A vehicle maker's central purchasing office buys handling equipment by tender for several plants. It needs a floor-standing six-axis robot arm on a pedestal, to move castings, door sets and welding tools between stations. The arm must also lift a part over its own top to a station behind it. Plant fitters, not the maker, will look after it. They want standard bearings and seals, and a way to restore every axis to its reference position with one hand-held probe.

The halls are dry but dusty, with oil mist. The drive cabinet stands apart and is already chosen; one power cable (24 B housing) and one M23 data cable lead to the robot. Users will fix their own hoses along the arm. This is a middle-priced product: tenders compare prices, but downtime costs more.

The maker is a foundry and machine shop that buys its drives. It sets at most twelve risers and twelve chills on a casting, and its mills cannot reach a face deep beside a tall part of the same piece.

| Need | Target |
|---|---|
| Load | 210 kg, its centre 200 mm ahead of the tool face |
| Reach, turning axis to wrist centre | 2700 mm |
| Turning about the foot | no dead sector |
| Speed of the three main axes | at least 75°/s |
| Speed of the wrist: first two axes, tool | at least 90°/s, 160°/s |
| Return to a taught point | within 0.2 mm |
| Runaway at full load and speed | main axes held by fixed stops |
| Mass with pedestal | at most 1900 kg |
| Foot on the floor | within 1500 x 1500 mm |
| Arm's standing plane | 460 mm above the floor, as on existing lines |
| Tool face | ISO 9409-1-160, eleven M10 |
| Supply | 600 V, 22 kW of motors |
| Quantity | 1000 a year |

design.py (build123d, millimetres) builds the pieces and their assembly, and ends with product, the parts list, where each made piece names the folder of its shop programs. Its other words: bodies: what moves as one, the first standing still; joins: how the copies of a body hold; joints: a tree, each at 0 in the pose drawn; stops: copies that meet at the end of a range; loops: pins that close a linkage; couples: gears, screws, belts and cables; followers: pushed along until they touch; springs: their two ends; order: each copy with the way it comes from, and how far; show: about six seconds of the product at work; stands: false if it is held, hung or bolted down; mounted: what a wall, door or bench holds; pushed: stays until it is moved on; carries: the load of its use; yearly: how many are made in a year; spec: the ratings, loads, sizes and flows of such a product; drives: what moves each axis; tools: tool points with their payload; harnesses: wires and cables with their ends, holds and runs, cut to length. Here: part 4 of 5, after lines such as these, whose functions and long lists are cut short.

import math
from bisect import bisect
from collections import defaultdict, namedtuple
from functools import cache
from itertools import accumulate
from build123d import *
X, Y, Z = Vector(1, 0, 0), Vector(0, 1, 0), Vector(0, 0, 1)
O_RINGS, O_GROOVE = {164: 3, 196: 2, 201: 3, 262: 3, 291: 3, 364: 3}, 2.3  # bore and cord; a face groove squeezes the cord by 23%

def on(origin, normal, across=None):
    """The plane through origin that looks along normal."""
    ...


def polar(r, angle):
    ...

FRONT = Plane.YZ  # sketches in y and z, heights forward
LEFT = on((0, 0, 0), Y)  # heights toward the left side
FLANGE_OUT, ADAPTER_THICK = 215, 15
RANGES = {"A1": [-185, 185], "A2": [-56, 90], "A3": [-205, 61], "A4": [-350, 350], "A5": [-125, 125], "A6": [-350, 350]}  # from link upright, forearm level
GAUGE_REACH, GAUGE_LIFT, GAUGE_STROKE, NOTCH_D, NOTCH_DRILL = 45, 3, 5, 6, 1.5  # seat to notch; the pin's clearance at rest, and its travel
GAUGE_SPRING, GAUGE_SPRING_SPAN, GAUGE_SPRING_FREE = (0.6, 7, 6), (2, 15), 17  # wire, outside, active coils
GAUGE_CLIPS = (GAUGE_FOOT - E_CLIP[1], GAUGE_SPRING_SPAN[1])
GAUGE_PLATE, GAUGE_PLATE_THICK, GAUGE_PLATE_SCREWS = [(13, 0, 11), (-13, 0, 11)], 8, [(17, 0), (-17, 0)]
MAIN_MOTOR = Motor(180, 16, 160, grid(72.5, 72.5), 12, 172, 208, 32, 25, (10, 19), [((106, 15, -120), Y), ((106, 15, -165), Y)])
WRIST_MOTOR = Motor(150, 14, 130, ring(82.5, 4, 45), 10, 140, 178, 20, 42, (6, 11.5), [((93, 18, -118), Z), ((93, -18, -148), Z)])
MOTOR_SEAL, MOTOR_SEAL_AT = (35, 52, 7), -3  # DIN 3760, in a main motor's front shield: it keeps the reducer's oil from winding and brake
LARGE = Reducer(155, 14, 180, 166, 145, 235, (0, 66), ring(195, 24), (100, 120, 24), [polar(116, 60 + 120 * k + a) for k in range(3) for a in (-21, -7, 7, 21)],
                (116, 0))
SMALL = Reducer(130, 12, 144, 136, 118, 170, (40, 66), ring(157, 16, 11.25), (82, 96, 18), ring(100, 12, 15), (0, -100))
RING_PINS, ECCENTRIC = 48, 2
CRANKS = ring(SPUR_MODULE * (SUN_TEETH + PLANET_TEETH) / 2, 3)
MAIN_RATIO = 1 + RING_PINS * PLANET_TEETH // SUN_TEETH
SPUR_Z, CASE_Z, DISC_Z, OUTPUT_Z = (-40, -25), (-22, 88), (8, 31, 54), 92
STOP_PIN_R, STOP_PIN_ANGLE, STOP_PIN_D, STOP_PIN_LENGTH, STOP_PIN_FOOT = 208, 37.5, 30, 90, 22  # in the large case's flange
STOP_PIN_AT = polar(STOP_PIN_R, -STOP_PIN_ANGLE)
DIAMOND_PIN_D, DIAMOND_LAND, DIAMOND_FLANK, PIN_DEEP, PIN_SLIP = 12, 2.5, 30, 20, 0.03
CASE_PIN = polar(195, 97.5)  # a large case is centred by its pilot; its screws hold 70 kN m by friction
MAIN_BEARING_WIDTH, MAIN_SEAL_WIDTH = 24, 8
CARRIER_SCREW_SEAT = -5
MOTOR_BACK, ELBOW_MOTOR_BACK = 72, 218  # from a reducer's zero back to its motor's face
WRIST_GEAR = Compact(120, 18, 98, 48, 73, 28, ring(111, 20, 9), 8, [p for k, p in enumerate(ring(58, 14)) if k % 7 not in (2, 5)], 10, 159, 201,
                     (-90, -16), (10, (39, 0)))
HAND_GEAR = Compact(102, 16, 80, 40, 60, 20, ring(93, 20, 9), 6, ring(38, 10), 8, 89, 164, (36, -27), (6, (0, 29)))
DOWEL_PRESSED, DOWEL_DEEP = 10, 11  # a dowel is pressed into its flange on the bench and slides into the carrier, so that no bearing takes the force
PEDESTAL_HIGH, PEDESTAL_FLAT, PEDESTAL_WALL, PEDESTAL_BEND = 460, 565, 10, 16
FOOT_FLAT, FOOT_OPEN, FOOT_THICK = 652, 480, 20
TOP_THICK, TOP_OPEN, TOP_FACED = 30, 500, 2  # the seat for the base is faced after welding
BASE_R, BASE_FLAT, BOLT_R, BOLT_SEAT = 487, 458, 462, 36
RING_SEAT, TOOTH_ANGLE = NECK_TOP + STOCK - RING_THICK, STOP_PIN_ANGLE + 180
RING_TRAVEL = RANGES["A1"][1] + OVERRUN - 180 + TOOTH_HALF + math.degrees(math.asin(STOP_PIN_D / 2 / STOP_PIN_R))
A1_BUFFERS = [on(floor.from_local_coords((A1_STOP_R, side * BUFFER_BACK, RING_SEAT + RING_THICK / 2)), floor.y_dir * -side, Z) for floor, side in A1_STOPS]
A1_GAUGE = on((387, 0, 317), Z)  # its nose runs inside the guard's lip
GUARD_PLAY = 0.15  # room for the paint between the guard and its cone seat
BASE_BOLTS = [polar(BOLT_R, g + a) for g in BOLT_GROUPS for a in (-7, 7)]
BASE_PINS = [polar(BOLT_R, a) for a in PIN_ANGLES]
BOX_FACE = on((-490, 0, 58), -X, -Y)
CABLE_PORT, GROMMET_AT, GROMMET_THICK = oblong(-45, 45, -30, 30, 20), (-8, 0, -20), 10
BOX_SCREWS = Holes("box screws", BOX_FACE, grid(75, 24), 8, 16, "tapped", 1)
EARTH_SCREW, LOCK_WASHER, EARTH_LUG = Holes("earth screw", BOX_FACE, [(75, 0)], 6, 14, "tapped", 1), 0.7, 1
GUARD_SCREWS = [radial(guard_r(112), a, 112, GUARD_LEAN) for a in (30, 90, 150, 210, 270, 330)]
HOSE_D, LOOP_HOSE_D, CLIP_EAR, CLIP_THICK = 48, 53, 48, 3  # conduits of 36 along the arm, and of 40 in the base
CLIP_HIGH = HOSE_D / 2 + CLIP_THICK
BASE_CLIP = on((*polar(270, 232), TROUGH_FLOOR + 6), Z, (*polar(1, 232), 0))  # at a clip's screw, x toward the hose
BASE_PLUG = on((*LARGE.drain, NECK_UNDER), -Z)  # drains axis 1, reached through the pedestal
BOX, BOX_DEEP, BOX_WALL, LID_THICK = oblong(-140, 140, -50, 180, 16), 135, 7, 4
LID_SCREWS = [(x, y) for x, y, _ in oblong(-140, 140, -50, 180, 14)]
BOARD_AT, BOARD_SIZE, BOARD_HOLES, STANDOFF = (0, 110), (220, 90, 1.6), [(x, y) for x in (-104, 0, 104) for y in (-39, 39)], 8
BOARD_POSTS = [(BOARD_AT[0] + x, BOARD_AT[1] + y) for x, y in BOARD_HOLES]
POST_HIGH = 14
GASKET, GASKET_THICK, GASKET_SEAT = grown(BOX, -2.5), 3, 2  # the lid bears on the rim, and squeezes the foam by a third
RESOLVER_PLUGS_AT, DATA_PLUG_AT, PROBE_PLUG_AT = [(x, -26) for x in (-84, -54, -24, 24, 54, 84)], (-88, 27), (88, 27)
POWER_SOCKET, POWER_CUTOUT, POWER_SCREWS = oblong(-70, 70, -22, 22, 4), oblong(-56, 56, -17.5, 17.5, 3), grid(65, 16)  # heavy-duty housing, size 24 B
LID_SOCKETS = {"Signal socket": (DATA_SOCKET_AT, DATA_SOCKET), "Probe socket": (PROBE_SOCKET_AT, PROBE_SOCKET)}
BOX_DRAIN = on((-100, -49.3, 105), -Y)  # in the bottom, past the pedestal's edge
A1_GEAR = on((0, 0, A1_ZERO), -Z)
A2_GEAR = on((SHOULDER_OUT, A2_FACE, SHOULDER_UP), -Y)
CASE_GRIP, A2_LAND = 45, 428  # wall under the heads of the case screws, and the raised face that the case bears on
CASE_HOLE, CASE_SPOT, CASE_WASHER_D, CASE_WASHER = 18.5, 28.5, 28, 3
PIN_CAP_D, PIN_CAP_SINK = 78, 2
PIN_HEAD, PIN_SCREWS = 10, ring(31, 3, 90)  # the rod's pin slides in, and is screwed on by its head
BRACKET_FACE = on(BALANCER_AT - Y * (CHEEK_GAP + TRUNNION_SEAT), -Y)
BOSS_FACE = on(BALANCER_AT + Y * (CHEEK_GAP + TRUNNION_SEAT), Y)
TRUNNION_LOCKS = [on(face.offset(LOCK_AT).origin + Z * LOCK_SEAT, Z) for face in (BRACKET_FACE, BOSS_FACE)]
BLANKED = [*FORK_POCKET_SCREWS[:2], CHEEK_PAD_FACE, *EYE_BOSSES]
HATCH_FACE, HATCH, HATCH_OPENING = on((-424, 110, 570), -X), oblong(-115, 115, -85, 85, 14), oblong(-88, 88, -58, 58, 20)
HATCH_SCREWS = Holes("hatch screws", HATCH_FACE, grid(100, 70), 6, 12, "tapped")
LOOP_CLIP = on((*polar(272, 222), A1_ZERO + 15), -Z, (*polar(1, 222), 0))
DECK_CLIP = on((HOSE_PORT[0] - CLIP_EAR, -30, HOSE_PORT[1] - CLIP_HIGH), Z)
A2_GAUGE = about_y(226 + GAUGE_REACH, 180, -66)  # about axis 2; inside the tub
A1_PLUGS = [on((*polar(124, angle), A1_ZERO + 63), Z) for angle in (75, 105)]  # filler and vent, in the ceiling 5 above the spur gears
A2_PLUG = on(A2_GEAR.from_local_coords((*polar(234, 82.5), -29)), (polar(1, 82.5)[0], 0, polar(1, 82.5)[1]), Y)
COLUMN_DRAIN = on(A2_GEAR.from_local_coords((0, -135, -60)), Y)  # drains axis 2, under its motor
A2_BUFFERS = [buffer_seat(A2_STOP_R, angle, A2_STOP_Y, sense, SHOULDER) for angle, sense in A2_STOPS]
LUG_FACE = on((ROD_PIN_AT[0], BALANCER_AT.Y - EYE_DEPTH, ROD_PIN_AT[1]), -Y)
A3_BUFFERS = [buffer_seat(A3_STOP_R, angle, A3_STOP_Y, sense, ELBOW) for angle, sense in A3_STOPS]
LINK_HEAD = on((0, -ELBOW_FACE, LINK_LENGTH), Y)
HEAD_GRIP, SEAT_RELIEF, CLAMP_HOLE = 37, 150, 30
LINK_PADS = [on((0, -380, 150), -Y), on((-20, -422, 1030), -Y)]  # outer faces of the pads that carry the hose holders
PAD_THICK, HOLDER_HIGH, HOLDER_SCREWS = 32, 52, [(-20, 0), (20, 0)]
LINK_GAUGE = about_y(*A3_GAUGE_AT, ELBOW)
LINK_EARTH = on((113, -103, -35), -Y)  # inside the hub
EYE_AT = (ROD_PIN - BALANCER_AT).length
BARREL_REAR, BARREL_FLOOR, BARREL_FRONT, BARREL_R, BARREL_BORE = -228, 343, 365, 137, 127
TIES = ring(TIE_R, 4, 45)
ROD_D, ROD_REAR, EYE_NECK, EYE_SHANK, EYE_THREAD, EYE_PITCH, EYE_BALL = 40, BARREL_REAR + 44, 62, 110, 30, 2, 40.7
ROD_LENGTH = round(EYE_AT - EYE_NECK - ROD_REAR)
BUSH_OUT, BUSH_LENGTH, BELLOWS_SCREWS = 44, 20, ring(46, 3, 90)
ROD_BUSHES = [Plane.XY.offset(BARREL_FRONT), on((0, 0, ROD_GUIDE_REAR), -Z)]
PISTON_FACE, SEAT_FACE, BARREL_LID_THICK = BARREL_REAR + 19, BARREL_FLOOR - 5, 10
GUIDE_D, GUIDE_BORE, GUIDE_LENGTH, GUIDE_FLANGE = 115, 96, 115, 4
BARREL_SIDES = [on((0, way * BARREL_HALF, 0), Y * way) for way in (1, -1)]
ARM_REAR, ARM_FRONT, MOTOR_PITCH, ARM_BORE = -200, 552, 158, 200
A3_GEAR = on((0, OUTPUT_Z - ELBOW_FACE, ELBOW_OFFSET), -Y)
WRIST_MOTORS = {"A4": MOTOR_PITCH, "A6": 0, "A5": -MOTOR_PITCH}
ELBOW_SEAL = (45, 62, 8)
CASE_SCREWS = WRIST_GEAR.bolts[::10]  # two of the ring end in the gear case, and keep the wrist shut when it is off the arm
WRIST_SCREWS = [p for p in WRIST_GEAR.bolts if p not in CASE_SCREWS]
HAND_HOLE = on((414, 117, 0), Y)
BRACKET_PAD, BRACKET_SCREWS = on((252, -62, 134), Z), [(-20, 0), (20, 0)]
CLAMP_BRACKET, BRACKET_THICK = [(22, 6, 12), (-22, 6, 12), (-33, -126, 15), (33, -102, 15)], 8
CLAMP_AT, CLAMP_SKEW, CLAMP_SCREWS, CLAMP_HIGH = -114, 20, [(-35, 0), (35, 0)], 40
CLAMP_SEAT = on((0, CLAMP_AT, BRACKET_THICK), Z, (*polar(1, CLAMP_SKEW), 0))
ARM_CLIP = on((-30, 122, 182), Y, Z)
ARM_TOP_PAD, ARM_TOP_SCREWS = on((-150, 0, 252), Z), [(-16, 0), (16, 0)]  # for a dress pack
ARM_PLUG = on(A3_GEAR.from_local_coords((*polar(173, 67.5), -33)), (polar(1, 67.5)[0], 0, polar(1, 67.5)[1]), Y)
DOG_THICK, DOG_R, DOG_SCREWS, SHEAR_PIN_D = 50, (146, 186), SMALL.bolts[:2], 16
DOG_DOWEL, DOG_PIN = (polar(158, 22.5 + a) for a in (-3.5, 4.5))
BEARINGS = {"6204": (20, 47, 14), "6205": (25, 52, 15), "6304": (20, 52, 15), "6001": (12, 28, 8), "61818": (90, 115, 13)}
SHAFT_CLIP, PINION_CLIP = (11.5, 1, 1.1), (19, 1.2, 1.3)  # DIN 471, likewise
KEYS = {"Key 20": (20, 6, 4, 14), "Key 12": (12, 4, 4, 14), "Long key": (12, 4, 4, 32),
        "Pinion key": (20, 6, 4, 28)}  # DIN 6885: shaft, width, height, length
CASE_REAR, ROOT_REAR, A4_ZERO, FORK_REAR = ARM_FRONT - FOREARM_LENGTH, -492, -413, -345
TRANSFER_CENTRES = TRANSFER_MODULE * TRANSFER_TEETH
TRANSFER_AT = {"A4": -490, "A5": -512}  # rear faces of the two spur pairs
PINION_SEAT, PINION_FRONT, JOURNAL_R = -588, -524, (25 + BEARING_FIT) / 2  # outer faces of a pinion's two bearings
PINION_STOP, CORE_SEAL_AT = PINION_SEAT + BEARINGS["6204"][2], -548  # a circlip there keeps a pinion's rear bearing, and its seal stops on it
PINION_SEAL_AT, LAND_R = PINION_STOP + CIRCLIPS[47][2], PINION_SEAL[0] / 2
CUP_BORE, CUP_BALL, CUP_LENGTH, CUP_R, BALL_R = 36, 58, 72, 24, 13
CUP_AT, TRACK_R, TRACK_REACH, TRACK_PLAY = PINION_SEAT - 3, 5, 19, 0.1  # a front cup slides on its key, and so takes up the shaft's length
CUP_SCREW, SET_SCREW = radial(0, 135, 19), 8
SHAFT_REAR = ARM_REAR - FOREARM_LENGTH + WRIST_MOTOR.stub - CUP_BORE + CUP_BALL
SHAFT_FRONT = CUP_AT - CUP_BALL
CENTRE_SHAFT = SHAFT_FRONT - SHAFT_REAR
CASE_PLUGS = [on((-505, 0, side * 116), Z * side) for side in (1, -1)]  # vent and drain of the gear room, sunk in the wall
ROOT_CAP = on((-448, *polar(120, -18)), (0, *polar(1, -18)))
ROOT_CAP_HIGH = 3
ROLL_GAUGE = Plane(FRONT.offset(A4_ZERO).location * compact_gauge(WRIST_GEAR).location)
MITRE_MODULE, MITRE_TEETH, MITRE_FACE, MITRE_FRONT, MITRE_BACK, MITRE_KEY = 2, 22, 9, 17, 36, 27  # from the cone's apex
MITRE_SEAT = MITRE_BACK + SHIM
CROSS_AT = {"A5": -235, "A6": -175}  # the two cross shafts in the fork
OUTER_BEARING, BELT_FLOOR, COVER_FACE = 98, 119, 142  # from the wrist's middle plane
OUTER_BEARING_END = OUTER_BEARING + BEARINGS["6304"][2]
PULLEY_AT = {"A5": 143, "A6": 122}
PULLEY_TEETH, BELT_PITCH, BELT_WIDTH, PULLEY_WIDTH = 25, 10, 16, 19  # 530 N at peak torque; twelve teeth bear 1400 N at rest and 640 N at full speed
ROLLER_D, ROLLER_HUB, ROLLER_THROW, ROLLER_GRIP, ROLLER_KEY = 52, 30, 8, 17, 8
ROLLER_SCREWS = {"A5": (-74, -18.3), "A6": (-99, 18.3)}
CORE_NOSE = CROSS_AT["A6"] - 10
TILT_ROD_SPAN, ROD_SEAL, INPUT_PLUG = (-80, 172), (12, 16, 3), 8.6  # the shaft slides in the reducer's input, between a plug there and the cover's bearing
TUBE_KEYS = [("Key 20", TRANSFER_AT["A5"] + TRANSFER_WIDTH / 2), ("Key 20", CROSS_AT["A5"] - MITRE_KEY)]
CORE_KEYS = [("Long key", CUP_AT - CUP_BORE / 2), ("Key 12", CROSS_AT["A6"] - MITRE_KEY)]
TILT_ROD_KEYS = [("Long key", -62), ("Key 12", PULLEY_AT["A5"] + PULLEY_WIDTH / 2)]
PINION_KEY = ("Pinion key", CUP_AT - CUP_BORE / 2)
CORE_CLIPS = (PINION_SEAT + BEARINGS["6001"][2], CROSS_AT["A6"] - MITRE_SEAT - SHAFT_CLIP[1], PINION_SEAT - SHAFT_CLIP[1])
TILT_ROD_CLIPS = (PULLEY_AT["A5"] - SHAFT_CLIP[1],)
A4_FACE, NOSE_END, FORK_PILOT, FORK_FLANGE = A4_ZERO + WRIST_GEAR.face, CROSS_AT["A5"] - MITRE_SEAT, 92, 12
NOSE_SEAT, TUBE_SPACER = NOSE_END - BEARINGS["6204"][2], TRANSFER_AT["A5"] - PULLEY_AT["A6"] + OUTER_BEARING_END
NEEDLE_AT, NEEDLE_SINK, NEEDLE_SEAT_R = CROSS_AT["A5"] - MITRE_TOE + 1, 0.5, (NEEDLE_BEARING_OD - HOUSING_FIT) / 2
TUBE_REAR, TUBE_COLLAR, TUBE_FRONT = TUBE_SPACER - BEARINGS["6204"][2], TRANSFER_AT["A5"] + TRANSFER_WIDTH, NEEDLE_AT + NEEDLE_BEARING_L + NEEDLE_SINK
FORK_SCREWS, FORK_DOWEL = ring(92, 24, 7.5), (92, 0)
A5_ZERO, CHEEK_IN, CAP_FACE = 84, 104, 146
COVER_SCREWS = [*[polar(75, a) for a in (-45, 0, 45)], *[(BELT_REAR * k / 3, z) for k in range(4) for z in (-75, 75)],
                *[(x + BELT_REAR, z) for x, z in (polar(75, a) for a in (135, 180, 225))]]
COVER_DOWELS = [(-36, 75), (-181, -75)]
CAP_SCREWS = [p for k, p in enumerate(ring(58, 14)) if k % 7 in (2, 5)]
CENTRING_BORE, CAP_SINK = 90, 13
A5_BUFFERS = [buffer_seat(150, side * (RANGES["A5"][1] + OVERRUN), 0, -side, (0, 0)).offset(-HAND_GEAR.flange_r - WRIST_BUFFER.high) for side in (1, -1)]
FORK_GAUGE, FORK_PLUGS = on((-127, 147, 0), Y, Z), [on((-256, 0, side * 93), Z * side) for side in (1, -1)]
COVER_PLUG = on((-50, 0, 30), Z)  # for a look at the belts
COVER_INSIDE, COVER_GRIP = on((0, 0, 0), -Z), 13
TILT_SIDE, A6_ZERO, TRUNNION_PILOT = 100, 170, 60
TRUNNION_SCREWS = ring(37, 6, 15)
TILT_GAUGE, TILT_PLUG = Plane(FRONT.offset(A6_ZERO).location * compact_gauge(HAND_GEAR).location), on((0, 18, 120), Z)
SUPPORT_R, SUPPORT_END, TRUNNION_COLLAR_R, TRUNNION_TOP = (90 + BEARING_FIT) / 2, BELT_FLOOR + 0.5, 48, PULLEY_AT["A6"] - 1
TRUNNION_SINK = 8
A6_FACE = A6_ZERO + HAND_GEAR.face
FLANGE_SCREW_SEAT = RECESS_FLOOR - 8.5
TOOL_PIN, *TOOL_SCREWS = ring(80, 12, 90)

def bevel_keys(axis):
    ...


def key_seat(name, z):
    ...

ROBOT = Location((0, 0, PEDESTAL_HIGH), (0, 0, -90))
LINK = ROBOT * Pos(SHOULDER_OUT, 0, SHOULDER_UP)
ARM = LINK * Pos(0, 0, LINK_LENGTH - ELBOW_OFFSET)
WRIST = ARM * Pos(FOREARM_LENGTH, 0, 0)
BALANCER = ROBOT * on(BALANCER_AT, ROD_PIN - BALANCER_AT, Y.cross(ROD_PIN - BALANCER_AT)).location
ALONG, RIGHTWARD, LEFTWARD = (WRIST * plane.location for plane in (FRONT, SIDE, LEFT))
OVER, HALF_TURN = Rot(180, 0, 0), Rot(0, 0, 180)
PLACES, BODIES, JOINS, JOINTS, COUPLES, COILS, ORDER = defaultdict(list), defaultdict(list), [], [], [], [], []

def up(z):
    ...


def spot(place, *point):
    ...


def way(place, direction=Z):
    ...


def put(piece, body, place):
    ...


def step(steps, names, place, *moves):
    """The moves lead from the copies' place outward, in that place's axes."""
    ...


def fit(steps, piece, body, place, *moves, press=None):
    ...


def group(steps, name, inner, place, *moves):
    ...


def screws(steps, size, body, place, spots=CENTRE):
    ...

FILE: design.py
def covered_screws(steps, piece, length, body, place, spots, onward):
    """A ring of screws that come to their holes sideways; onward gives the moves from a screw's outward direction."""
    for at in spots:
        fit(steps, piece, body, place * Pos(*at), Z * (length + 1), *onward(Vector(at).normalized()))


def hinge(name, on_body, body, place, **more):
    JOINTS.append({"name": name, "type": "hinge", "on": on_body, "moves": body, "at": spot(place), "axis": way(place), **more})


def geared(body, on_body, place, drive, ratio, between, **more):
    """A shaft on a hinge of its own name that follows another joint."""
    hinge(body, on_body, body, place)
    COUPLES.append({"follows": body, "drive": drive, "ratio": ratio, "between": between, **more})


def bearing(steps, size, place, move, shaft, housing):
    """Shaft and housing are (body, copy). The inner ring is pressed on; the outer ring slides into an H7 seat."""
    rings = [put(f"Bearing {size} {name}", body, place) for name, (body, _) in (("inner ring", shaft), ("outer ring", housing))]
    step(steps, rings, place, move)
    JOINS.append([rings[0], shaft[1], "press"])


def o_ring(steps, bore, body, face, travel):
    """It lies in a groove on the side of the face to which z points."""
    fit(steps, f"O-ring {bore}", body, face * up(O_GROOVE - O_RINGS[bore] / 2), Z * travel)


def key(steps, which, body, place, shaft, *onward):
    fit(steps, which[0], body, place * key_seat(*which).location, Z * 5, *onward, press=shaft)


def circlip(steps, piece, place, move, host):
    """The host is (body, copy)."""
    JOINS.append([fit(steps, piece, host[0], place, move), host[1], "snap"])


MOTOR_PARTS = ("housing", "stator", "front bearing", "rear bearing", "brake", "resolver")
MOTORS = {}


def motor(steps, axis, kind, body, place, sealed=False):
    parts = [put(f"{kind} motor {part}", body, place) for part in MOTOR_PARTS]
    if sealed:
        parts.append(put(f"{kind} motor seal", body, place * up(MOTOR_SEAL_AT)))
    parts.append(put(f"{kind} motor rotor", axis + " rotor", place))
    step(steps, parts, place)
    MOTORS[axis] = (parts[0], parts[-1], place)


LEADING_CRANK = {"A1": 2, "A2": 1, "A3": 2}  # the discs ride on all three cranks, and are hinged on this one
REDUCER_CASES = {"A1": "Main reducer case", "A2": "Shoulder reducer case", "A3": "Elbow reducer case"}  # that of axis 2 has no stop lug


def main_reducer(steps, axis, kind, case_body, carrier_body, place, sense, *moves):
    """sense: how the carrier turns in the case, about the place's z, for one degree of the axis."""
    case, carrier = put(REDUCER_CASES[axis], case_body, place), put(kind + " reducer carrier", carrier_body, place)
    sun, sun_bearing = put(kind + " reducer pinion", axis + " rotor", place * HALF_TURN), put(kind + " reducer pinion bearing", carrier_body, place)
    parts = [case, carrier, sun, sun_bearing, put(kind + " reducer seal", case_body, place)]
    parts += [put(kind + " reducer bearing", case_body, place * up(z)) for z in (DISC_Z[0] - 2 - MAIN_BEARING_WIDTH, DISC_Z[2] + 2)]
    cranks = [put(kind + " reducer crank", f"{axis} crank {k + 1}", place * Pos(*at)) for k, at in enumerate(CRANKS)]
    geared(axis + " rotor", case_body, place, axis, MAIN_RATIO * sense, [sun, sun_bearing], unit=True)
    for k, at in enumerate(CRANKS):
        geared(f"{axis} crank {k + 1}", carrier_body, place * Pos(*at), axis + " rotor", -RING_PINS / MAIN_RATIO, [cranks[k], sun], unit=True)
    k = LEADING_CRANK[axis]
    for letter, side, z in (("A", 1, DISC_Z[0]), ("B", -1, DISC_Z[1])):
        seat = place * Pos(side * ECCENTRIC, 0, z + 0.1)
        parts.append(put(f"{kind} reducer disc {letter}", f"{axis} disc {letter}", seat))
        geared(f"{axis} disc {letter}", f"{axis} crank {k + 1}", seat * Pos(*CRANKS[k]), f"{axis} crank {k + 1}", -1, [parts[-1], cranks[k]], unit=True)
    step(steps, parts + cranks, place, *moves)


def main_motor(axis, kind, body, place, *moves, onward=None):
    unit, seat = [], place * OVER * up(MAIN_MOTOR.plate)
    motor(unit, axis, kind, body, place * HALF_TURN, sealed=True)
    o_ring(unit, 164, body, place * OVER, -40)
    group(ORDER, axis + " motor", unit, place, *moves)
    if onward:
        covered_screws(ORDER, "Screw M12x35", 35, body, seat, MAIN_MOTOR.bolts, onward)
    else:
        screws(ORDER, "M12x35", body, seat, MAIN_MOTOR.bolts)


def diamond_pin(steps, axis, body, face, at, round_fit=(0, 0)):
    """It stands half in the case of that axis's reducer, with a relieved side toward the round fit."""
    angle = math.degrees(math.atan2(at[1] - round_fit[1], at[0] - round_fit[0]))
    fit(steps, "Diamond pin", body, face * Pos(*at, -PIN_DEEP) * Rot(0, 0, angle), Z * 25, press=REDUCER_CASES[axis] + "-1")


def clip(steps, body, place, piece="Hose clip", d=HOSE_D):
    name = fit(steps, piece, body, place, Z * 70)
    screws(steps, "M8x16", body, place * up(2 * CLIP_THICK))
    return {"by": name, "at": spot(place, CLIP_EAR, 0, d / 2 + CLIP_THICK), "along": way(place, Y)}


def fittings(steps, piece, body, frame, planes):
    return [fit(steps, piece, body, frame * plane.location, Z * 30) for plane in planes]


def gauge(steps, axis, body, place, on_plate=False):
    unit, slider = [], axis + " gauge"
    if on_plate:
        fit(steps, "Gauge plate", body, place * up(-GAUGE_PLATE_THICK), Z * 20)
        screws(steps, "M5x16", body, place, GAUGE_PLATE_SCREWS)
    fit(unit, "Gauge cartridge", body, place)
    spring, inner = fit(unit, "Gauge spring", body, place * up(GAUGE_SPRING_SPAN[0]), Z * 30), []
    pin = fit(inner, "Gauge pin", slider, place)
    circlip(inner, "Gauge clip", place * up(GAUGE_CLIPS[1]), X * -8, (slider, pin))
    group(unit, slider + " pin", inner, place, Z * 70)
    circlip(unit, "Gauge clip", place * up(GAUGE_CLIPS[0]), X * -8, (slider, pin))
    fit(unit, "Gauge cap", body, place, Z * 20)
    group(steps, slider, unit, place, Z * GAUGE_REACH)
    JOINTS.append({"name": slider, "type": "slide", "on": body, "moves": slider, "at": spot(place), "axis": way(place, -Z), "range": [0, GAUGE_STROKE]})
    COILS.append({"copy": spring, "from": [body, spot(place, 0, 0, GAUGE_SPRING_SPAN[0])], "to": [slider, spot(place, 0, 0, GAUGE_SPRING_SPAN[1])]})


HOLDS = {}
hinge("A1", "base", "column", ROBOT * A1_GEAR.location, range=RANGES["A1"])
hinge("A2", "column", "link arm", LINK * LEFT.location, range=RANGES["A2"])
hinge("A3", "link arm", "forearm", LINK * LINK_HEAD.location, range=RANGES["A3"])
hinge("A4", "forearm", "fork", ALONG * up(A4_ZERO), range=RANGES["A4"])
hinge("A5", "fork", "hand", LEFTWARD, range=RANGES["A5"])
hinge("A6", "hand", "flange", ALONG * up(A6_ZERO), range=RANGES["A6"])


def build_base():
    floor = ROBOT * up(-PEDESTAL_HIGH)
    foot = fit(ORDER, "Pedestal foot", "base", floor)
    walls = [fit(ORDER, "Pedestal wall", "base", floor * up(FOOT_THICK) * Rot(0, 0, angle), Z * 500) for angle in (0, 180)]
    top = fit(ORDER, "Pedestal top", "base", ROBOT * up(TOP_FACED - TOP_THICK), Z * 60)
    JOINS.extend([[*walls, "weld"], *([wall, plate, "weld"] for wall in walls for plate in (foot, top))])  # MAG fillet and vee welds
    for at in BASE_PINS:
        fit(ORDER, "Locating pin", "base", ROBOT * Pos(*at, -20), Z * 40, press=top)
    fit(ORDER, "Base", "base", ROBOT, Z * 80)
    fittings(ORDER, "Oil plug", "base", ROBOT, [BASE_PLUG])
    fittings(ORDER, "Base buffer", "base", ROBOT, A1_BUFFERS)
    fit(ORDER, "Stop ring", "stop ring", ROBOT * up(RING_SEAT) * Rot(0, 0, TOOTH_ANGLE), Z * 60)
    hinge("stop ring", "base", "stop ring", ROBOT * up(RING_SEAT), range=[-RING_TRAVEL, RING_TRAVEL])
    for piece, z in (("Base washer", BOLT_SEAT), ("Base bolt", BOLT_SEAT + 4)):
        step(ORDER, [put(piece, "base", ROBOT * Pos(*at, z) * Rot(0, 0, math.degrees(math.atan2(at[1], at[0])) + 30)) for at in BASE_BOLTS], ROBOT, Z * 100)
    box = ROBOT * BOX_FACE.location
    fit(ORDER, "Port grommet", "base", box * up(GROMMET_AT[2]), Z * 50, press="Base-1")  # the conduit slides in it when the lid is drawn off
    unit = []
    fit(unit, "Connector box", "base", box)
    fit(unit, "Port gasket", "base", box * up(GASKET_SEAT - GASKET_THICK), Z * -20)
    fittings(unit, "Box drain", "base", box, [BOX_DRAIN])
    group(ORDER, "connector box", unit, box, Z * 60)
    screws(ORDER, "M8x20", "base", box * up(BOX_WALL), BOX_SCREWS.spots)
    fit(ORDER, "Earth lock washer", "base", box * Pos(*EARTH_SCREW.spots[0], BOX_WALL), Z * 150)
    fit(ORDER, "Earth screw", "base", box * Pos(*EARTH_SCREW.spots[0], BOX_WALL + LOCK_WASHER + EARTH_LUG), Z * 150)
    step(ORDER, [put("Standoff", "base", box * Pos(*at, POST_HIGH)) for at in BOARD_POSTS], box, Z * 150)
    board = box * Pos(*BOARD_AT, POST_HIGH + STANDOFF)
    fit(ORDER, "Resolver board", "base", board, Z * 150)
    screws(ORDER, "M3x6", "base", board * up(BOARD_SIZE[2]), BOARD_HOLES)
    HOLDS["base"] = clip(ORDER, "base", ROBOT * BASE_CLIP.location, "Loop clip", LOOP_HOSE_D)


def close_box():
    lid, place = [], ROBOT * BOX_FACE.location * up(BOX_DEEP)
    outside = place * up(LID_THICK)
    fit(ORDER, "Lid gasket", "base", place * up(-GASKET_SEAT), Z * 30)
    fit(lid, "Box lid", "base", place)
    fit(lid, "Power socket", "base", outside, Z * 40)
    screws(lid, "M4x10", "base", outside * up(5), POWER_SCREWS)
    for piece, (at, size) in LID_SOCKETS.items():
        fit(lid, piece, "base", outside * Pos(*at), Z * 30)
        screws(lid, "M3x8", "base", outside * Pos(*at, 3), size.screws)
    group(ORDER, "box lid", lid, place, Z * 60)
    screws(ORDER, "M6x16", "base", outside, LID_SCREWS)


def large_reducer(steps, axis, case_body, carrier_body, place):
    for bore in (201, 262):
        o_ring(steps, bore, carrier_body, place * up(OUTPUT_Z) * OVER, 60)
    main_reducer(steps, axis, "Main", case_body, carrier_body, place, -1, Z * -200)
    screws(steps, "M16x120", carrier_body, place * up(CARRIER_SCREW_SEAT) * OVER, LARGE.output)
    o_ring(steps, 364, case_body, place, -90)
    diamond_pin(steps, axis, case_body, place * OVER, (CASE_PIN[0], -CASE_PIN[1]))


def case_screws(gear, onward):
    """Each screw goes in with its washer on it; onward gives the further moves of those that come sideways, from their number and outward direction."""
    seat = gear * OVER * up(CASE_GRIP)
    for k, at in enumerate(LARGE.bolts):
        pair = []
        screw = fit(pair, "Screw M16x70", "column", seat * Pos(*at))
        fit(pair, "Case washer", "column", seat * Pos(*at, -CASE_WASHER), Z * -75)
        group(ORDER, screw.lower() + " with washer", pair, seat, Z * 75, *onward(k, Vector(at).normalized()))


A1_SCREW_WAYS = {1: (Y * 15, Z * 30, Vector(-50, 80), X * -130, Z * 600), 2: (Z * 30, Vector(-160, 50), Z * 600), 3: (Z * 30, X * -130, Z * 600),
                 4: (Z * 30, X * -90, Z * 600), 14: (Vector(6, 18), Z * 30, Y * 20, Z * 600)}  # those under the hood, and that in the niche


def build_column():
    gear = ROBOT * A1_GEAR.location
    large_reducer(ORDER, "A1", "column", "base", gear)
    fit(ORDER, "Stop pin", "column", gear * Pos(*STOP_PIN_AT, STOP_PIN_FOOT), Z * 70, press="Main reducer case-1")
    column = []
    fit(column, "Column", "column", ROBOT)
    HOLDS["loop"] = clip(column, "column", ROBOT * LOOP_CLIP.location, "Loop clip", LOOP_HOSE_D)
    HOLDS["deck"] = clip(column, "column", ROBOT * DECK_CLIP.location)
    fittings(column, "Oil plug", "column", ROBOT, [*A1_PLUGS, A2_PLUG, COLUMN_DRAIN])
    fittings(column, "Blanking plug", "column", ROBOT, BLANKED)
    gauge(column, "A1", "column", ROBOT * A1_GAUGE.location)
    group(ORDER, "column", column, ROBOT, Z * 250)
    case_screws(gear, lambda k, out: A1_SCREW_WAYS.get(k, ()))
    fittings(ORDER, "Stop buffer", "column", ROBOT, A2_BUFFERS)
    main_motor("A1", "Column", "column", gear * up(-MOTOR_BACK), Z * -45, Vector(-120, -20), Z * -580, onward=lambda out: (Z * 204, out * -100, Z * 400))


def close_guard():
    for half in (ROBOT, ROBOT * HALF_TURN):
        fit(ORDER, "Cable guard", "base", half, Y * 480)
        for plane in GUARD_SCREWS[:3]:
            screws(ORDER, "M6x12", "base", half * plane.location * up(GUARD_PLAY))


def build_link():
    link, gear = [], ROBOT * A2_GEAR.location
    fit(link, "Link arm", "link arm", LINK)
    for piece, plane, moves in zip(("Hose holder", "Hose guide"), LINK_PADS, ((Z * 32, Y * 215, Z * -200), (Z * 18, Y * -150, Z * -200))):
        place = LINK * plane.location * up(-PAD_THICK) * OVER
        HOLDS.setdefault("link", {"by": fit(link, piece, "link arm", place, *moves), "at": spot(place, 0, 0, HOLDER_HIGH), "along": way(place, Y)})
        screws(link, "M6x40", "link arm", LINK * plane.location * up(-7), HOLDER_SCREWS)
    for plane in A3_BUFFERS:  # they come in from below, clear of the gauge's arm
        fit(link, "Elbow buffer", "link arm", LINK * plane.location, Z * 15, X * 60)
    gauge(link, "A3", "link arm", LINK * LINK_GAUGE.location)
    fit(link, "Earth lock washer", "link arm", LINK * LINK_EARTH.location, Z * 20)
    fit(link, "Link earth screw", "link arm", LINK * LINK_EARTH.location * up(LOCK_WASHER + EARTH_LUG), Z * 20)
    large_reducer(link, "A2", "column", "link arm", gear)
    group(ORDER, "link arm", link, gear, Z * 600)
    # this ring lies behind the hood's lip, and takes a nutrunner with an offset head
    case_screws(gear, lambda k, out: (Z * 14 - out * 24, Z * 20 - out * 50, Z * 200))
    main_motor("A2", "Arm", "column", gear * up(-MOTOR_BACK), Z * -260)
    gauge(ORDER, "A2", "column", LINK * A2_GAUGE.location)

SPRINGS = ("Inner spring", "Middle spring", "Outer spring")


def build_balancer():
    """A press holds the piston down while the lid goes on, and a split sleeve on the rod holds it out while the pins go in."""
    unit, rod, end = [], [], []
    barrel = fit(unit, "Balancer barrel", "balancer", BALANCER)
    guide = fit(unit, "Rod guide", "balancer", BALANCER, Z * 280, press=barrel)
    for piece, planes, host in (("Trunnion bush", BARREL_SIDES, barrel), ("Rod bush", ROD_BUSHES, guide)):
        for plane in planes:
            fit(unit, piece, "balancer", BALANCER * plane.location * up(-BUSH_LENGTH), Z * 60, press=host)
    fit(unit, "Spring seat", "balancer", BALANCER, Z * -600)
    fit(unit, "Spring guide", "balancer", BALANCER * up(SEAT_FACE) * OVER, Z * 600)
    for spring, under in zip(SPRINGS, (GUIDE_FLANGE, 0, 0)):
        COILS.append({"copy": fit(unit, spring, "balancer", BALANCER * up(PISTON_FACE + under), Z * -600),
                      "from": ["balancer rod", spot(BALANCER, 0, 0, PISTON_FACE + under)], "to": ["balancer", spot(BALANCER, 0, 0, SEAT_FACE - under)]})
    fit(unit, "Spring guide", "balancer rod", BALANCER * up(PISTON_FACE), Z * -150)
    fit(rod, "Balancer rod", "balancer rod", BALANCER * up(ROD_REAR))
    fit(rod, "Spring piston", "balancer rod", BALANCER, Z * -40)
    screws(rod, "M20x60", "balancer rod", BALANCER * up(ROD_REAR - 20) * OVER)
    group(unit, "piston", rod, BALANCER, Z * -750)
    lid = BALANCER * up(BARREL_REAR) * OVER
    fit(unit, "Balancer lid", "balancer", lid, Z * 60)
    step(unit, [put("Lid screw", "balancer", lid * Pos(*at, BARREL_LID_THICK)) for at in TIES], lid, Z * 37)
    fit(unit, "Bellows", "balancer", BALANCER * up(BARREL_FRONT), Z * 120)
    screws(unit, "M5x12", "balancer", BALANCER * up(BARREL_FRONT + 2), BELLOWS_SCREWS)
    eye = BALANCER * on((0, 0, EYE_AT), -Y, Z).location
    step(end, [put("Rod end", "balancer rod", eye), put("Rod end ball", "link arm", eye)], eye)
    fit(end, "Lock nut", "balancer rod", BALANCER * up(ROD_REAR + ROD_LENGTH), Z * -60)
    group(unit, "rod end", end, eye, X * 70)
    lug = LINK * LUG_FACE.location
    fit(ORDER, "Eye spacer", "link arm", lug, Z * 110)
    group(ORDER, "balancer", unit, BALANCER, Z * -130, X * 100, Z * -900)
    fit(ORDER, "Trunnion pin", "column", ROBOT * BRACKET_FACE.location, Z * 90)
    fit(ORDER, "Trunnion pin", "column", ROBOT * BOSS_FACE.location * HALF_TURN, Z * 70, X * -120, Y * 300)
    for plane in TRUNNION_LOCKS:
        screws(ORDER, "M10x60", "column", ROBOT * plane.location)
    fit(ORDER, "Pin cap", "column", ROBOT * BRACKET_FACE.location * up(-PIN_CAP_SINK), Z * 20, press="Column-1")
    fit(ORDER, "Eye pin", "link arm", lug, Z * 130)
    screws(ORDER, "M6x16", "link arm", lug * up(PIN_HEAD - 6), PIN_SCREWS)
    hinge("balancer", "column", "balancer", BALANCER * LEFT.location, range=[-18, 20])
    JOINTS.append({"name": "balancer rod", "type": "slide", "on": "balancer", "moves": "balancer rod", "at": spot(BALANCER, 0, 0, BARREL_FRONT),
                   "axis": way(BALANCER), "range": [-3, 262]})
    return [{"between": ["balancer rod", "link arm"], "at": spot(eye), "axis": way(eye)}]


def build_forearm():
    arm, gear = [], ARM * A3_GEAR.location
    casting = fit(arm, "Forearm", "forearm", ARM)
    fit(arm, "Shaft seal", "forearm", gear * up(-44 - ELBOW_SEAL[2]), Z * 120, press=casting)
    o_ring(arm, 291, "forearm", gear * up(SMALL.flange[0]), 40)
    main_reducer(arm, "A3", "Elbow", "forearm", "link arm", gear, 1, Z * 300)
    screws(arm, "M12x50", "forearm", gear * up(SMALL.flange[1]), [at for at in SMALL.bolts if at not in DOG_SCREWS])
    fit(arm, "Shear pin", "forearm", gear * Pos(*DOG_DOWEL, SMALL.flange[1] - PIN_DEEP), Z * 25, press="Elbow reducer case-1")
    diamond_pin(arm, "A3", "forearm", gear * up(SMALL.flange[1]), DOG_PIN, DOG_DOWEL)
    fit(arm, "Elbow dog", "forearm", gear * up(SMALL.flange[1]), Z * 60)
    screws(arm, "M12x100", "forearm", gear * up(SMALL.flange[1] + DOG_THICK), DOG_SCREWS)
    fittings(arm, "Oil plug", "forearm", ARM, [ARM_PLUG])
    screws(arm, "M8x16", "forearm", ARM * ARM_TOP_PAD.location, ARM_TOP_SCREWS)
    JOINS.append([fit(arm, "Hand hole cap", "forearm", ARM * HAND_HOLE.location, Z * 30), casting, "snap"])
    HOLDS["arm"] = clip(arm, "forearm", ARM * ARM_CLIP.location)
    group(ORDER, "forearm", arm, gear, Z * -150)
    screws(ORDER, "M16x60", "link arm", gear * up(OUTPUT_Z + HEAD_GRIP), SMALL.output)
    fit(ORDER, "Oil plug", "link arm", gear * Pos(*SMALL.drain, OUTPUT_Z), Z * 60)
    main_motor("A3", "Arm", "forearm", gear * up(-ELBOW_MOTOR_BACK), Z * -80)
    pad_ = ARM * BRACKET_PAD.location
    fit(ORDER, "Clamp bracket", "forearm", pad_, Z * 120)
    screws(ORDER, "M8x20", "forearm", pad_ * up(BRACKET_THICK), BRACKET_SCREWS)
    seat = pad_ * CLAMP_SEAT.location
    HOLDS["elbow"] = {"by": fit(ORDER, "Hose clamp", "forearm", seat, Z * 100), "at": spot(seat, 0, 0, CLAMP_HIGH), "along": way(seat, Y)}
    step(ORDER, [put("Clamp washer", "forearm", seat * Pos(*at, 2 * CLAMP_HIGH)) for at in CLAMP_SCREWS], seat, Z * 20)
    screws(ORDER, "M8x90", "forearm", seat * up(2 * CLAMP_HIGH + 1.6), CLAMP_SCREWS)


# Each wrist axis: the bodies of its drive shaft and of the shaft that this drives in the wrist, and how high the latter lies.
TRAINS = {"A4": ("A4 shaft", "A4 pinion", TRANSFER_CENTRES), "A6": ("A6 rotor", "A6 core", 0), "A5": ("A5 shaft", "A5 pinion", -TRANSFER_CENTRES)}


def build_wrist_motors():
    """One at a time, each with its sealed shaft, whose front cup the fitter steers on to its key through the hand hole."""
    for axis, high in WRIST_MOTORS.items():
        unit, place = [], ARM * FRONT.location * Pos(0, high, ARM_REAR)
        motor(unit, axis, "Wrist", "forearm", place)
        body, pinion_, low = TRAINS[axis]
        rear, front = Vector(SHAFT_REAR, 0, high), Vector(SHAFT_FRONT, 0, low)
        line, hub = WRIST * on(rear, front - rear, Y).location, place * up(WRIST_MOTOR.stub - CUP_BORE)
        cup, shaft = put("Joint cup", axis + " rotor", hub), put("Drive shaft" if high else "Centre drive shaft", body, line)
        front_cup = put("Joint cup" if high else "Small joint cup", pinion_, ALONG * Pos(0, low, CUP_AT) * Rot(0, 0, 90 if high else 0) * OVER)
        step(unit, [cup, shaft, front_cup, *(put("Joint boot", body, end) for end in (line, line * up((front - rear).length) * OVER))], place, Z * 60)
        fit(unit, "Set screw", axis + " rotor", hub * CUP_SCREW.location * up(WRIST_MOTOR.shaft / 2 + SET_SCREW), Z * 14)
        group(ORDER, axis + " motor", unit, place, Z * -38, Vector(0, high - low, -CENTRE_SHAFT) * 1.2)
        screws(ORDER, "M10x35", "forearm", place * OVER * up(WRIST_MOTOR.plate), WRIST_MOTOR.bolts)
        if high:
            geared(body, "forearm", line, pinion_, 1, [shaft, front_cup])
            geared(axis + " rotor", "forearm", place, body, 1, [cup, shaft])
        else:  # it lies on axis 4, and its angle is counted from the fork, as the core shaft's is
            geared(body, "fork", place, pinion_, 1, [shaft, front_cup])


def build_wrist_root():
    root, case, gear = [], [], ALONG * up(A4_ZERO)
    carrier, hollow = compact_reducer(root, "Wrist", "Roll", "forearm", "fork", "A4 input", gear)
    geared("A4 input", "forearm", gear, "A4", -WRIST_GEAR.ratio, [hollow, carrier], unit=True)
    fit(root, "Roll wheel", "A4 input", ALONG * up(TRANSFER_AT["A4"]), Z * -40, press=hollow)
    o_ring(root, WRIST_GEAR.o_ring, "forearm", gear, -100)
    fit(root, "Wrist root", "forearm", WRIST, X * -110)
    unit = []
    flange = ("fork", fit(unit, "Roll flange", "fork", WRIST))
    fit(unit, "Carrier dowel", "fork", ALONG * Pos(*WRIST_GEAR.dowel[1], A4_FACE + DOWEL_PRESSED) * OVER, Z * 20, press=flange[1])
    fit(unit, "Flange dowel", "fork", ALONG * Pos(*FORK_DOWEL, FORK_REAR - DOWEL_PRESSED), Z * 20, press=flange[1])
    group(root, "roll flange", unit, ALONG, Z * 40)
    screws(root, "M10x40", "fork", ALONG * up(FORK_REAR - 17), WRIST_GEAR.output)
    unit, body = [], "A5 tube"
    tube = fit(unit, "Tilt tube", body, ALONG)
    bearing(unit, "6204", ALONG * up(NOSE_SEAT), Z * 50, (body, tube), flange)
    needles = [put(f"Needle bearing {part}", body, ALONG * up(NEEDLE_AT)) for part in ("cup", "needles")]
    step(unit, needles, ALONG, Z * 20)
    JOINS.append([needles[0], tube, "press"])
    group(root, "tilt tube", unit, ALONG, Z * 420)
    circlip(root, "Circlip 47", ALONG * up(NOSE_END), Z * 40, flange)
    mitre(root, TUBE_KEYS[1], body, ALONG, ALONG * up(CROSS_AT["A5"]) * OVER, tube)
    key(root, TUBE_KEYS[0], body, ALONG, tube)
    fit(root, "Tilt wheel", body, ALONG * up(TRANSFER_AT["A5"]), Z * -70, press=tube)
    fit(root, "Short spacer", body, ALONG * up(TUBE_SPACER - OUTER_BEARING_END), Z * -40)
    bearing(root, "6204", ALONG * up(TUBE_REAR), Z * -30, (body, tube), ("forearm", "Gear case-1"))
    housing = build_gear_case(case)
    group(root, "gear case", case, ALONG, Z * -110)
    screws(root, "M8x110", "forearm", gear * up(WRIST_GEAR.flange), CASE_SCREWS)
    unit, body = [], "A6 core"
    core = fit(unit, "Core shaft", body, ALONG)
    circlip(unit, "Shaft circlip", ALONG * up(CORE_CLIPS[1]), Z * 50, (body, core))
    mitre(unit, CORE_KEYS[1], body, ALONG, ALONG * up(CROSS_AT["A6"]) * OVER, core)
    bearing(unit, "6001", ALONG * up(CORE_NOSE), Z * 30, (body, core), ("fork", "Wrist fork-1"))
    group(root, "core shaft", unit, ALONG, Z * 460)
    circlip(root, "Shaft circlip", ALONG * up(CORE_CLIPS[0]), Z * -60, (body, core))
    bearing(root, "6001", ALONG * up(PINION_SEAT), Z * -60, (body, core), housing)
    circlip(root, "Circlip 28", ALONG * up(PINION_SEAT) * OVER, Z * 50, housing)
    circlip(root, "Shaft circlip", ALONG * up(CORE_CLIPS[2]), Z * -50, (body, core))
    key(root, CORE_KEYS[0], body, ALONG, core, X * -40)
    fittings(root, "Oil plug", "forearm", WRIST, CASE_PLUGS)
    gauge(root, "A4", "forearm", WRIST * ROLL_GAUGE.location)
    group(ORDER, "wrist root", root, ALONG, Z * 160)
    screws(ORDER, "M8x170", "forearm", gear * up(WRIST_GEAR.flange), WRIST_SCREWS)
    fit(ORDER, "Filler cap", "forearm", WRIST * ROOT_CAP.location, Z * 30)
    fit(ORDER, "Filler washer", "forearm", WRIST * ROOT_CAP.location * up(ROOT_CAP_HIGH), Z * 20)
    screws(ORDER, "M10x20", "forearm", WRIST * ROOT_CAP.location * up(ROOT_CAP_HIGH + 2))


def build_gear_case(steps):
    housing = ("forearm", fit(steps, "Gear case", "forearm", WRIST))
    fit(steps, "O-ring 196", "forearm", ALONG * up(ROOT_REAR + O_RINGS[196] / 2), Z * 20)
    fit(steps, "Core seal", "forearm", ALONG * up(CORE_SEAL_AT), Z * 80, press=housing[1])
    for axis, name, drive in (("A4", "Roll", "A4 input"), ("A5", "Tilt", "A5 tube")):
        _, body, high = TRAINS[axis]
        line, shaft = ALONG * Pos(0, high), name + " pinion-1"
        keyed = line * Rot(0, 0, 90)
        bearing(steps, "6204", line * up(PINION_SEAT), Z * 120, (body, shaft), housing)
        circlip(steps, "Circlip 47", line * up(PINION_STOP), Z * 100, housing)
        fit(steps, "Pinion seal", "forearm", line * up(PINION_SEAL_AT), Z * 100, press=housing[1])
        bearing(steps, "6205", line * up(PINION_FRONT - BEARINGS["6205"][2]), Z * 120, (body, shaft), housing)
        circlip(steps, "Circlip 52", line * up(PINION_FRONT), Z * 60, housing)
        fit(steps, name + " pinion", body, keyed, Z * 160)
        circlip(steps, "Pinion circlip", line * up(PINION_SEAT - PINION_CLIP[1]), Z * -50, (body, shaft))
        key(steps, PINION_KEY, body, keyed, shaft)
        geared(body, "forearm", line * up(PINION_SEAT), drive, -1, [shaft, name + " wheel-1"])
    return housing


def compact_reducer(steps, kind, input_kind, case_body, carrier_body, input_body, place, *moves):
    parts = [put(f"{kind} reducer {part}", case_body, place) for part in ("case", "bearing", "seal")]
    parts += [put(kind + " reducer carrier", carrier_body, place), put(input_kind + " reducer input", input_body, place)]
    step(steps, parts, place, *moves)
    return parts[-2:]


MITRES = {}


def mitre(steps, its_key, body, shaft_place, place, shaft):
    d = KEYS[its_key[0]][0]
    fit(steps, f"Shim {d}", body, place * up(MITRE_BACK), Z * -50)
    key(steps, its_key, body, shaft_place, shaft)
    MITRES[body] = fit(steps, f"Mitre gear {d}", body, place, Z * -50, press=shaft)


def bevel_unit(steps, piece, body, place, housing):
    """A bevel shaft with its gear and bearings goes into its bore as one, and a circlip keeps it."""
    unit, (length, axis) = [], ("Long", "A5") if "Long" in piece else ("Short", "A6")
    shaft = fit(unit, piece, body, place)
    inner_key, outer_key = bevel_keys(axis)
    bearing(unit, "6204", place * up(MITRE_SEAT), Z * -50, (body, shaft), housing)
    mitre(unit, inner_key, body, place, place, shaft)
    bearing(unit, "6304", place * up(OUTER_BEARING), Z * 80, (body, shaft), housing)
    fit(unit, length + " spacer", body, place, Z * 70)
    key(unit, outer_key, body, place, shaft)
    group(steps, body, unit, place, Z * 190)
    circlip(steps, "Circlip 52", place * up(OUTER_BEARING_END), Z * 80, housing)
    return shaft


def belt_roller(axis):
    """With the roller backed off, the belt slides off the plain pulley."""
    floor, lift = RIGHTWARD * Pos(*ROLLER_SCREWS[axis], BELT_FLOOR), PULLEY_AT[axis] - PULLEY_AT["A6"]
    if lift:
        floor *= HALF_TURN
        fit(ORDER, "Roller spacer", "fork", floor, Z * 60)
    step(ORDER, [put("Roller eccentric", "fork", floor * up(lift)), put("Belt roller", "fork", floor * Pos(ROLLER_THROW, 0, lift))], floor, Z * 60)
    screws(ORDER, "M6x50" if lift else "M6x30", "fork", floor * up(lift + ROLLER_GRIP))


def build_hand():
    fork, hand = [], []
    in_fork = ("fork", fit(fork, "Wrist fork", "fork", WRIST))
    fittings(fork, "Oil plug", "fork", WRIST, FORK_PLUGS)
    fittings(fork, "Wrist buffer", "fork", WRIST, A5_BUFFERS)
    group(ORDER, "fork", fork, ALONG, Z * 200)
    # their heads lie in the neck's groove, and take a torque wrench with an open end
    covered_screws(ORDER, "Fork bolt", 25, "fork", ALONG * up(FORK_REAR + FORK_FLANGE), sorted(FORK_SCREWS, key=lambda at: abs(at[1])),
                   lambda out: [Y * math.copysign(130, out.Y)])
    in_hand = ("hand", fit(hand, "Tilt body", "hand", WRIST))
    spindle = bevel_unit(hand, "Short bevel shaft", "A6 input", ALONG, in_hand)
    gear = ALONG * up(A6_ZERO)
    o_ring(hand, HAND_GEAR.o_ring, "hand", gear, 40)
    carrier, shaft = compact_reducer(hand, "Hand", "Hand", "hand", "flange", "A6 input", gear, Z * 80)
    JOINS.append([shaft, spindle, "press"])
    geared("A6 input", "hand", gear, "A6", -HAND_GEAR.ratio, [shaft, carrier], unit=True)
    screws(hand, "M6x30", "hand", gear * up(HAND_GEAR.flange), HAND_GEAR.bolts)
    gear = LEFTWARD * up(A5_ZERO)
    o_ring(hand, WRIST_GEAR.o_ring, "hand", gear, 40)
    carrier, socket = compact_reducer(hand, "Wrist", "Tilt", "hand", "fork", "A5 input", gear, Z * 90)
    geared("A5 input", "fork", RIGHTWARD, "A5", -WRIST_GEAR.ratio - 1, [socket, "Wrist reducer case-2"], unit=True)
    screws(hand, "M8x35", "hand", gear * up(WRIST_GEAR.flange), WRIST_GEAR.bolts)
    fittings(hand, "Oil plug", "hand", WRIST, [TILT_PLUG])
    gauge(hand, "A6", "hand", WRIST * TILT_GAUGE.location, on_plate=True)
    group(ORDER, "hand", hand, ALONG, Z * 260)
    fit(ORDER, "Centring bush", "fork", LEFTWARD, Z * 60)
    step(ORDER, [put("Carrier washer", "fork", LEFTWARD * Pos(*at, CAP_FACE - CAP_SINK)) for at in WRIST_GEAR.output], LEFTWARD, Z * 20)
    screws(ORDER, "M10x40", "fork", LEFTWARD * up(CAP_FACE - CAP_SINK + 2), WRIST_GEAR.output)
    gauge(ORDER, "A5", "fork", WRIST * FORK_GAUGE.location, on_plate=True)
    # The bearing goes on to the trunnion on the bench; a sleeve on its outer ring then drives both into the fork
    unit = []
    in_trunnion = ("hand", fit(unit, "Tilt trunnion", "hand", RIGHTWARD))
    bearing(unit, "61818", RIGHTWARD * up(SUPPORT_END - BEARINGS["61818"][2]), Z * -90, in_trunnion, in_fork)
    group(ORDER, "tilt trunnion", unit, RIGHTWARD, Z * 130)
    JOINS.append(["Bearing 61818 outer ring-1", in_fork[1], "press"])
    screws(ORDER, "M5x25", "hand", RIGHTWARD * up(TRUNNION_TOP - TRUNNION_SINK), TRUNNION_SCREWS)
    upright = RIGHTWARD * Rot(0, 0, 90)
    idler = bevel_unit(ORDER, "Idler shaft", "A6 idler", upright, in_trunnion)
    geared("A6 idler", "hand", upright, "A6 input", -1, [MITRES["A6 idler"], MITRES["A6 input"]])
    unit = []
    rod = fit(unit, "Tilt shaft", "A5 input", RIGHTWARD)
    key(unit, TILT_ROD_KEYS[0], "A5 input", RIGHTWARD, rod)
    group(ORDER, "tilt shaft", unit, LEFTWARD, Z * 350)
    fit(ORDER, "Rod seal", "A6 idler", RIGHTWARD * up(PULLEY_AT["A6"] + PULLEY_WIDTH - ROD_SEAL[2]), Z * 50, press=idler)
    circlip(ORDER, "Shaft circlip", RIGHTWARD * up(TILT_ROD_CLIPS[0]), Z * 50, ("A5 input", rod))
    key(ORDER, TILT_ROD_KEYS[1], "A5 input", RIGHTWARD, rod)
    lines = {axis: RIGHTWARD * Pos(x, 0) * Rot(0, 0, 90) for axis, x in CROSS_AT.items()}
    crosses = {axis: bevel_unit(ORDER, length + " bevel shaft", axis + " cross shaft", lines[axis], in_fork) for axis, length in (("A6", "Short"), ("A5", "Long"))}
    for axis, length, bore, driven, shaft, place, feeder in (("A6", "Short", 20, "A6 idler", idler, upright, "A6 core"),
                                                             ("A5", "Long", 12, "A5 input", rod, RIGHTWARD, "A5 tube")):
        body, line, cross = axis + " cross shaft", lines[axis], crosses[axis]
        unit, plain = [], fit(ORDER, f"Pulley {bore}", driven, place * up(PULLEY_AT[axis]), Z * 70, press=shaft)
        flanged = fit(unit, "Flanged pulley", body, line * up(PULLEY_AT[axis]), press=cross)
        belt = fit(unit, length + " belt", "fork", RIGHTWARD * up(PULLEY_AT[axis] + (PULLEY_WIDTH - BELT_WIDTH) / 2), X * -60, Z * 30)
        group(ORDER, axis + " belt", unit, line, Z * 70)
        belt_roller(axis)
        geared(body, "fork", line, driven, 1, [flanged, plain], belt=belt)
        geared(feeder, "fork", ALONG * up(CROSS_AT[axis]), body, 1, [MITRES[feeder], MITRES[body]])
    place = RIGHTWARD * up(COVER_FACE)
    for at in COVER_DOWELS:
        fit(ORDER, "Cover dowel", "fork", place * Pos(*at, -10), Z * 20, press=in_fork[1])
    fit(ORDER, "Pulley washer", "A5 input", place * up(20), Z * 20)
    bearing(ORDER, "6001", place * up(22), Z * 20, ("A5 input", rod), ("fork", "Belt cover-1"))
    # Until pulley and bearing are on, an anvil backs the shaft through this plug's hole
    fit(ORDER, "Input plug", "A5 input", gear * up(INPUT_PLUG), Z * 80)
    fit(ORDER, "Belt cover", "fork", place, Z * 60)
    screws(ORDER, "M6x25", "fork", place * up(COVER_GRIP), COVER_SCREWS)
    fittings(ORDER, "Cover plug", "fork", place, [COVER_PLUG])
    fit(ORDER, "Wrist cap", "fork", LEFTWARD * up(CAP_FACE), Z * 30)
    screws(ORDER, "M6x20", "fork", LEFTWARD * up(CAP_FACE + 8), CAP_SCREWS)
    unit = []
    flange = fit(unit, "Tool flange", "flange", ALONG)
    fit(unit, "Flange dowel", "flange", ALONG * Pos(*HAND_GEAR.dowel[1], A6_FACE + DOWEL_PRESSED) * OVER, Z * 20, press=flange)
    fit(unit, "Tool pin", "flange", ALONG * Pos(*TOOL_PIN, FLANGE_OUT - 12), Z * 30, press=flange)
    group(ORDER, "tool flange", unit, ALONG, Z * 30)
    screws(ORDER, "M8x25", "flange", ALONG * up(FLANGE_SCREW_SEAT), HAND_GEAR.output)
    fit(ORDER, "Adapter plate", "flange", ALONG * up(FLANGE_OUT), Z * 70)
    screws(ORDER, "M10x20", "flange", ALONG * up(FLANGE_OUT + ADAPTER_THICK - 10), TOOL_SCREWS)


build_base()
build_column()
build_link()
LOOPS = build_balancer()
build_forearm()
build_wrist_root()
build_wrist_motors()
build_hand()
fit(ORDER, "Column hatch", "column", ROBOT * HATCH_FACE.location, Z * 40)
screws(ORDER, "M6x12", "column", ROBOT * HATCH_FACE.location * up(2), HATCH_SCREWS.spots)
close_box()
close_guard()


# ================================================================ wiring
# All from the cabinet, which holds the fuses, the six drivers, the brake outputs and the two-channel stop circuit that cuts them:
#   600 V bus, up to 17 A (40 A peak) to each main motor and 6.5 A (18 A peak) to each wrist motor: power socket, then one motor cable each
#   24 V, 1.2 A to each brake: power socket, then the thin pair of the motor cable
#   27 V, 0.6 A to the resolver board, and its RS-485 line: data socket, then J7
# From the resolver board:
#   excitation, sine, cosine and winding sensor of axes 1 to 6: J1 to J6, then one screened resolver cable each
#   12 V, 30 mA to the zeroing probe, and its signal: fuse and diode, J8, then the probe socket
# Each screen is clamped in the shell of its motor plug, and earthed in the box: at its module of the power socket, or through the board's standoffs.
IN_BOX = ROBOT * BOX_FACE.location
LID_FACE, EARTH_CONTACT = BOX_DEEP + LID_THICK, 54  # the socket's frame has an earth contact at each end
BREAKOUTS = {"port": (IN_BOX, GROMMET_AT, -Z), "tub rear": (ROBOT, (-150, 222, 440), Vector(*polar(1, 15))), "tub front": (ROBOT, (70, 215, 440), X),
             "arm end": (ARM, ARM_CLIP.from_local_coords((CLIP_EAR, -35, CLIP_HIGH)), X)}
# The 3 + PE + 4 servo insert: contacts 1 to 4 are of 2 mm, for 30 A and 4 mm2, with the earth on 2; 5 to 8 (A to D) are of 1 mm. 7 is bridged to the shell.
MOTOR_CORES = [("U", "black"), ("PE", "green-yellow"), ("W", "grey"), ("V", "brown"), ("BRAKE+", "red"), ("BRAKE-", "blue"), ("SHIELD", "screen")]
RESOLVER_CORES = [("EXC{}_P", "red"), ("EXC{}_N", "blue"), ("SIN{}_P", "yellow"), ("SIN{}_N", "green"), ("COS{}_P", "pink"), ("COS{}_N", "grey"), ("TEMP{}", "white"),
                  ("GND", "brown"), ("SHIELD", "screen")]
EARTHS = ("PE", "SHIELD")
# Each motor's breakout; then, for its two cables, the free length and the points by which the fitter leads it
BRANCHES = {"A1": ("tub rear", [255, (-80, 205, 490), (-95, 135, 540)], [280, (-85, 210, 510), (-100, 135, 585)]),
            "A2": ("tub front", [340, (200, 205, 510)], [335, (185, 215, 520), (240, 240, 615)]),
            "A3": ("arm end", [615, (-190, 185, 195), (-250, 230, 40), (-178, 245, -95)], [615, (-190, 205, 205), (-245, 275, 40), (-175, 290, -85)]),
            "A4": ("arm end", [215, (-165, 120, 200)], [260, (-175, 125, 185)]),
            "A5": ("arm end", [495, (-150, 165, 150), (-155, 140, -60)], [580, (-135, 180, 160), (-140, 150, -100), (-215, 100, -174)]),
            "A6": ("arm end", [330, (-155, 140, 160), (-175, 115, 70)], [405, (-175, 160, 150), (-190, 125, 20)])}


def led(place, *points):
    return [spot(place, *point) for point in points]


def round_base(r, z, *angles):
    return led(ROBOT, *[(*polar(r, angle), z) for angle in angles])

def main_harness():
    ends, cables = {}, []
    holds = HOLDS | {name: {"at": spot(place, *at), "along": way(place, along)} for name, (place, at, along) in BREAKOUTS.items()}
    # The elbow loop is long enough for the whole range of axis 3
    trunks = [["port", 400, *led(ROBOT, (-373, -47, 58)), "base", 2060, *round_base(330, 58, 265, 300, 335, 10), *round_base(330, 195, 34),
               *round_base(320, 335, 10, 335, 300, 260), "loop", 575,
               *round_base(305, 355, 184), *round_base(300, 418, 152), "tub rear"],
              ["tub rear", 224, "tub front"],
              ["tub front", 395, *led(ROBOT, (235, 150, 442)), "deck", 790, *led(ROBOT, (310, -250, 450), (325, -365, 560), (340, -300, 740)), "link", 1610,
               *led(LINK, (-85, -345, 580)),
               *led(LINK, (-20, -338, 1030), (-25, -345, 1110), (-5, -380, 1260), (85, -385, 1345), (235, -315, 1370)), "elbow", 475, *led(ARM, (150, 50, 212)),
               "arm", 35, "arm end"]]
    runs = [{"via": via, "cover": f"conduit {bore}"} for via, bore in zip(trunks, (40, 36, 36))]
    for k, (axis, (breakout, *ways)) in enumerate(BRANCHES.items(), 1):
        housing, _, place = MOTORS[axis]
        size, power, brake, d, amps = (MAIN_MOTOR, 4, 0.75, 11.9, 17) if k < 4 else (WRIST_MOTOR, 1.5, 0.5, 8.5, 6.5)
        module, plug = 18 * (k - 3.5), RESOLVER_PLUGS_AT[k - 1]
        ends[f"module {k}"] = {"on": "Power socket-1", "by": "ferrule", "at": spot(IN_BOX, module, 0, LID_FACE - 16), "out": way(IN_BOX, -Z),
                               "row": way(IN_BOX, Y), "pitch": 4.8}
        ends[f"J{k}"] = {"board": "Resolver board-1", "ref": f"J{k}", "keyed": "axis number on plug and board", "fitted_in_place": True}
        runs += [["port", 140 + 5 * abs(k - 3), f"module {k}"], ["port", 240, *led(IN_BOX, (plug[0] / 2, 50, 100)), f"J{k}"]]
        for name, poles, (at, out), (length, *points) in zip(("power", "resolver"), (8, 12), size.sockets, ways):
            ends[f"{axis} {name}"] = {"on": housing, "by": f"M23 {poles}", "at": spot(place, *at), "out": way(place, out),
                                      "keyed": "cable length and axis number", "fitted_in_place": True}
            runs.append([breakout, length, *led(BREAKOUTS[breakout][0], *points), f"{axis} {name}"])
        cables += [{"kind": f"4x{power}+2x{brake} screened robot cable 1000 V", "d": d, "from": f"module {k}", "to": axis + " power",
                    "cores": [[net if net in EARTHS else f"{axis} {net}", str(pin), str(pin),
                               *((f"{colour} {brake} mm2", 1.2) if "BRAKE" in net else (colour, amps * (net not in EARTHS)))]
                              for pin, (net, colour) in enumerate(MOTOR_CORES, 1)]},
                   {"kind": "8x0.14 screened twisted-pair robot cable", "d": 5.4, "from": f"J{k}", "to": axis + " resolver",
                    "cores": [[net.format(k), str(pin), str(pin), colour, 0.05] for pin, (net, colour) in enumerate(RESOLVER_CORES, 1)]}]
    # The link arm carries no motor, so a wire in the conduit earths it
    stud = LINK * LINK_EARTH.location
    ends["socket earth"] = {"on": "Power socket-1", "by": "ferrule", "at": spot(IN_BOX, -EARTH_CONTACT, 0, LID_FACE - 16), "out": way(IN_BOX, -Z)}
    ends["link earth"] = {"on": "Link earth screw-1", "by": "ring M6", "at": spot(stud, 0, 0, LOCK_WASHER), "out": way(LINK, Z), "row": way(stud)}
    runs += [["port", 160, "socket earth"], ["link", 330, *led(LINK, (70, -200, 60)), "link earth"]]
    return {"name": "Main", "after": "Adapter plate-1", "ends": ends, "holds": holds, "runs": runs, "cables": cables,
            "wires": [["PE", "socket earth.1", "link earth.1", "4 mm2 flex green-yellow"]]}


def socket_lead(name, socket, at, ref, wires, contacts=(1, 2, 3, 4)):
    ends = {"socket": {"on": socket, "by": "solder", "at": spot(IN_BOX, *at, LID_FACE - 10), "out": way(IN_BOX, -Z), "row": way(IN_BOX, X), "pitch": 3},
            "board": {"board": "Resolver board-1", "ref": ref}}
    return {"name": name, "after": "Adapter plate-1", "ends": ends,
            "runs": [{"via": ["socket", 170, *led(IN_BOX, (at[0] / 3, at[1] + 10, 80)), "board"], "cover": "twisted"}],
            "wires": [[net, f"socket.{contacts[pin - 1]}", f"board.{pin}", "AWG22 " + colour, amps] for pin, (net, colour, amps) in enumerate(wires, 1)]}
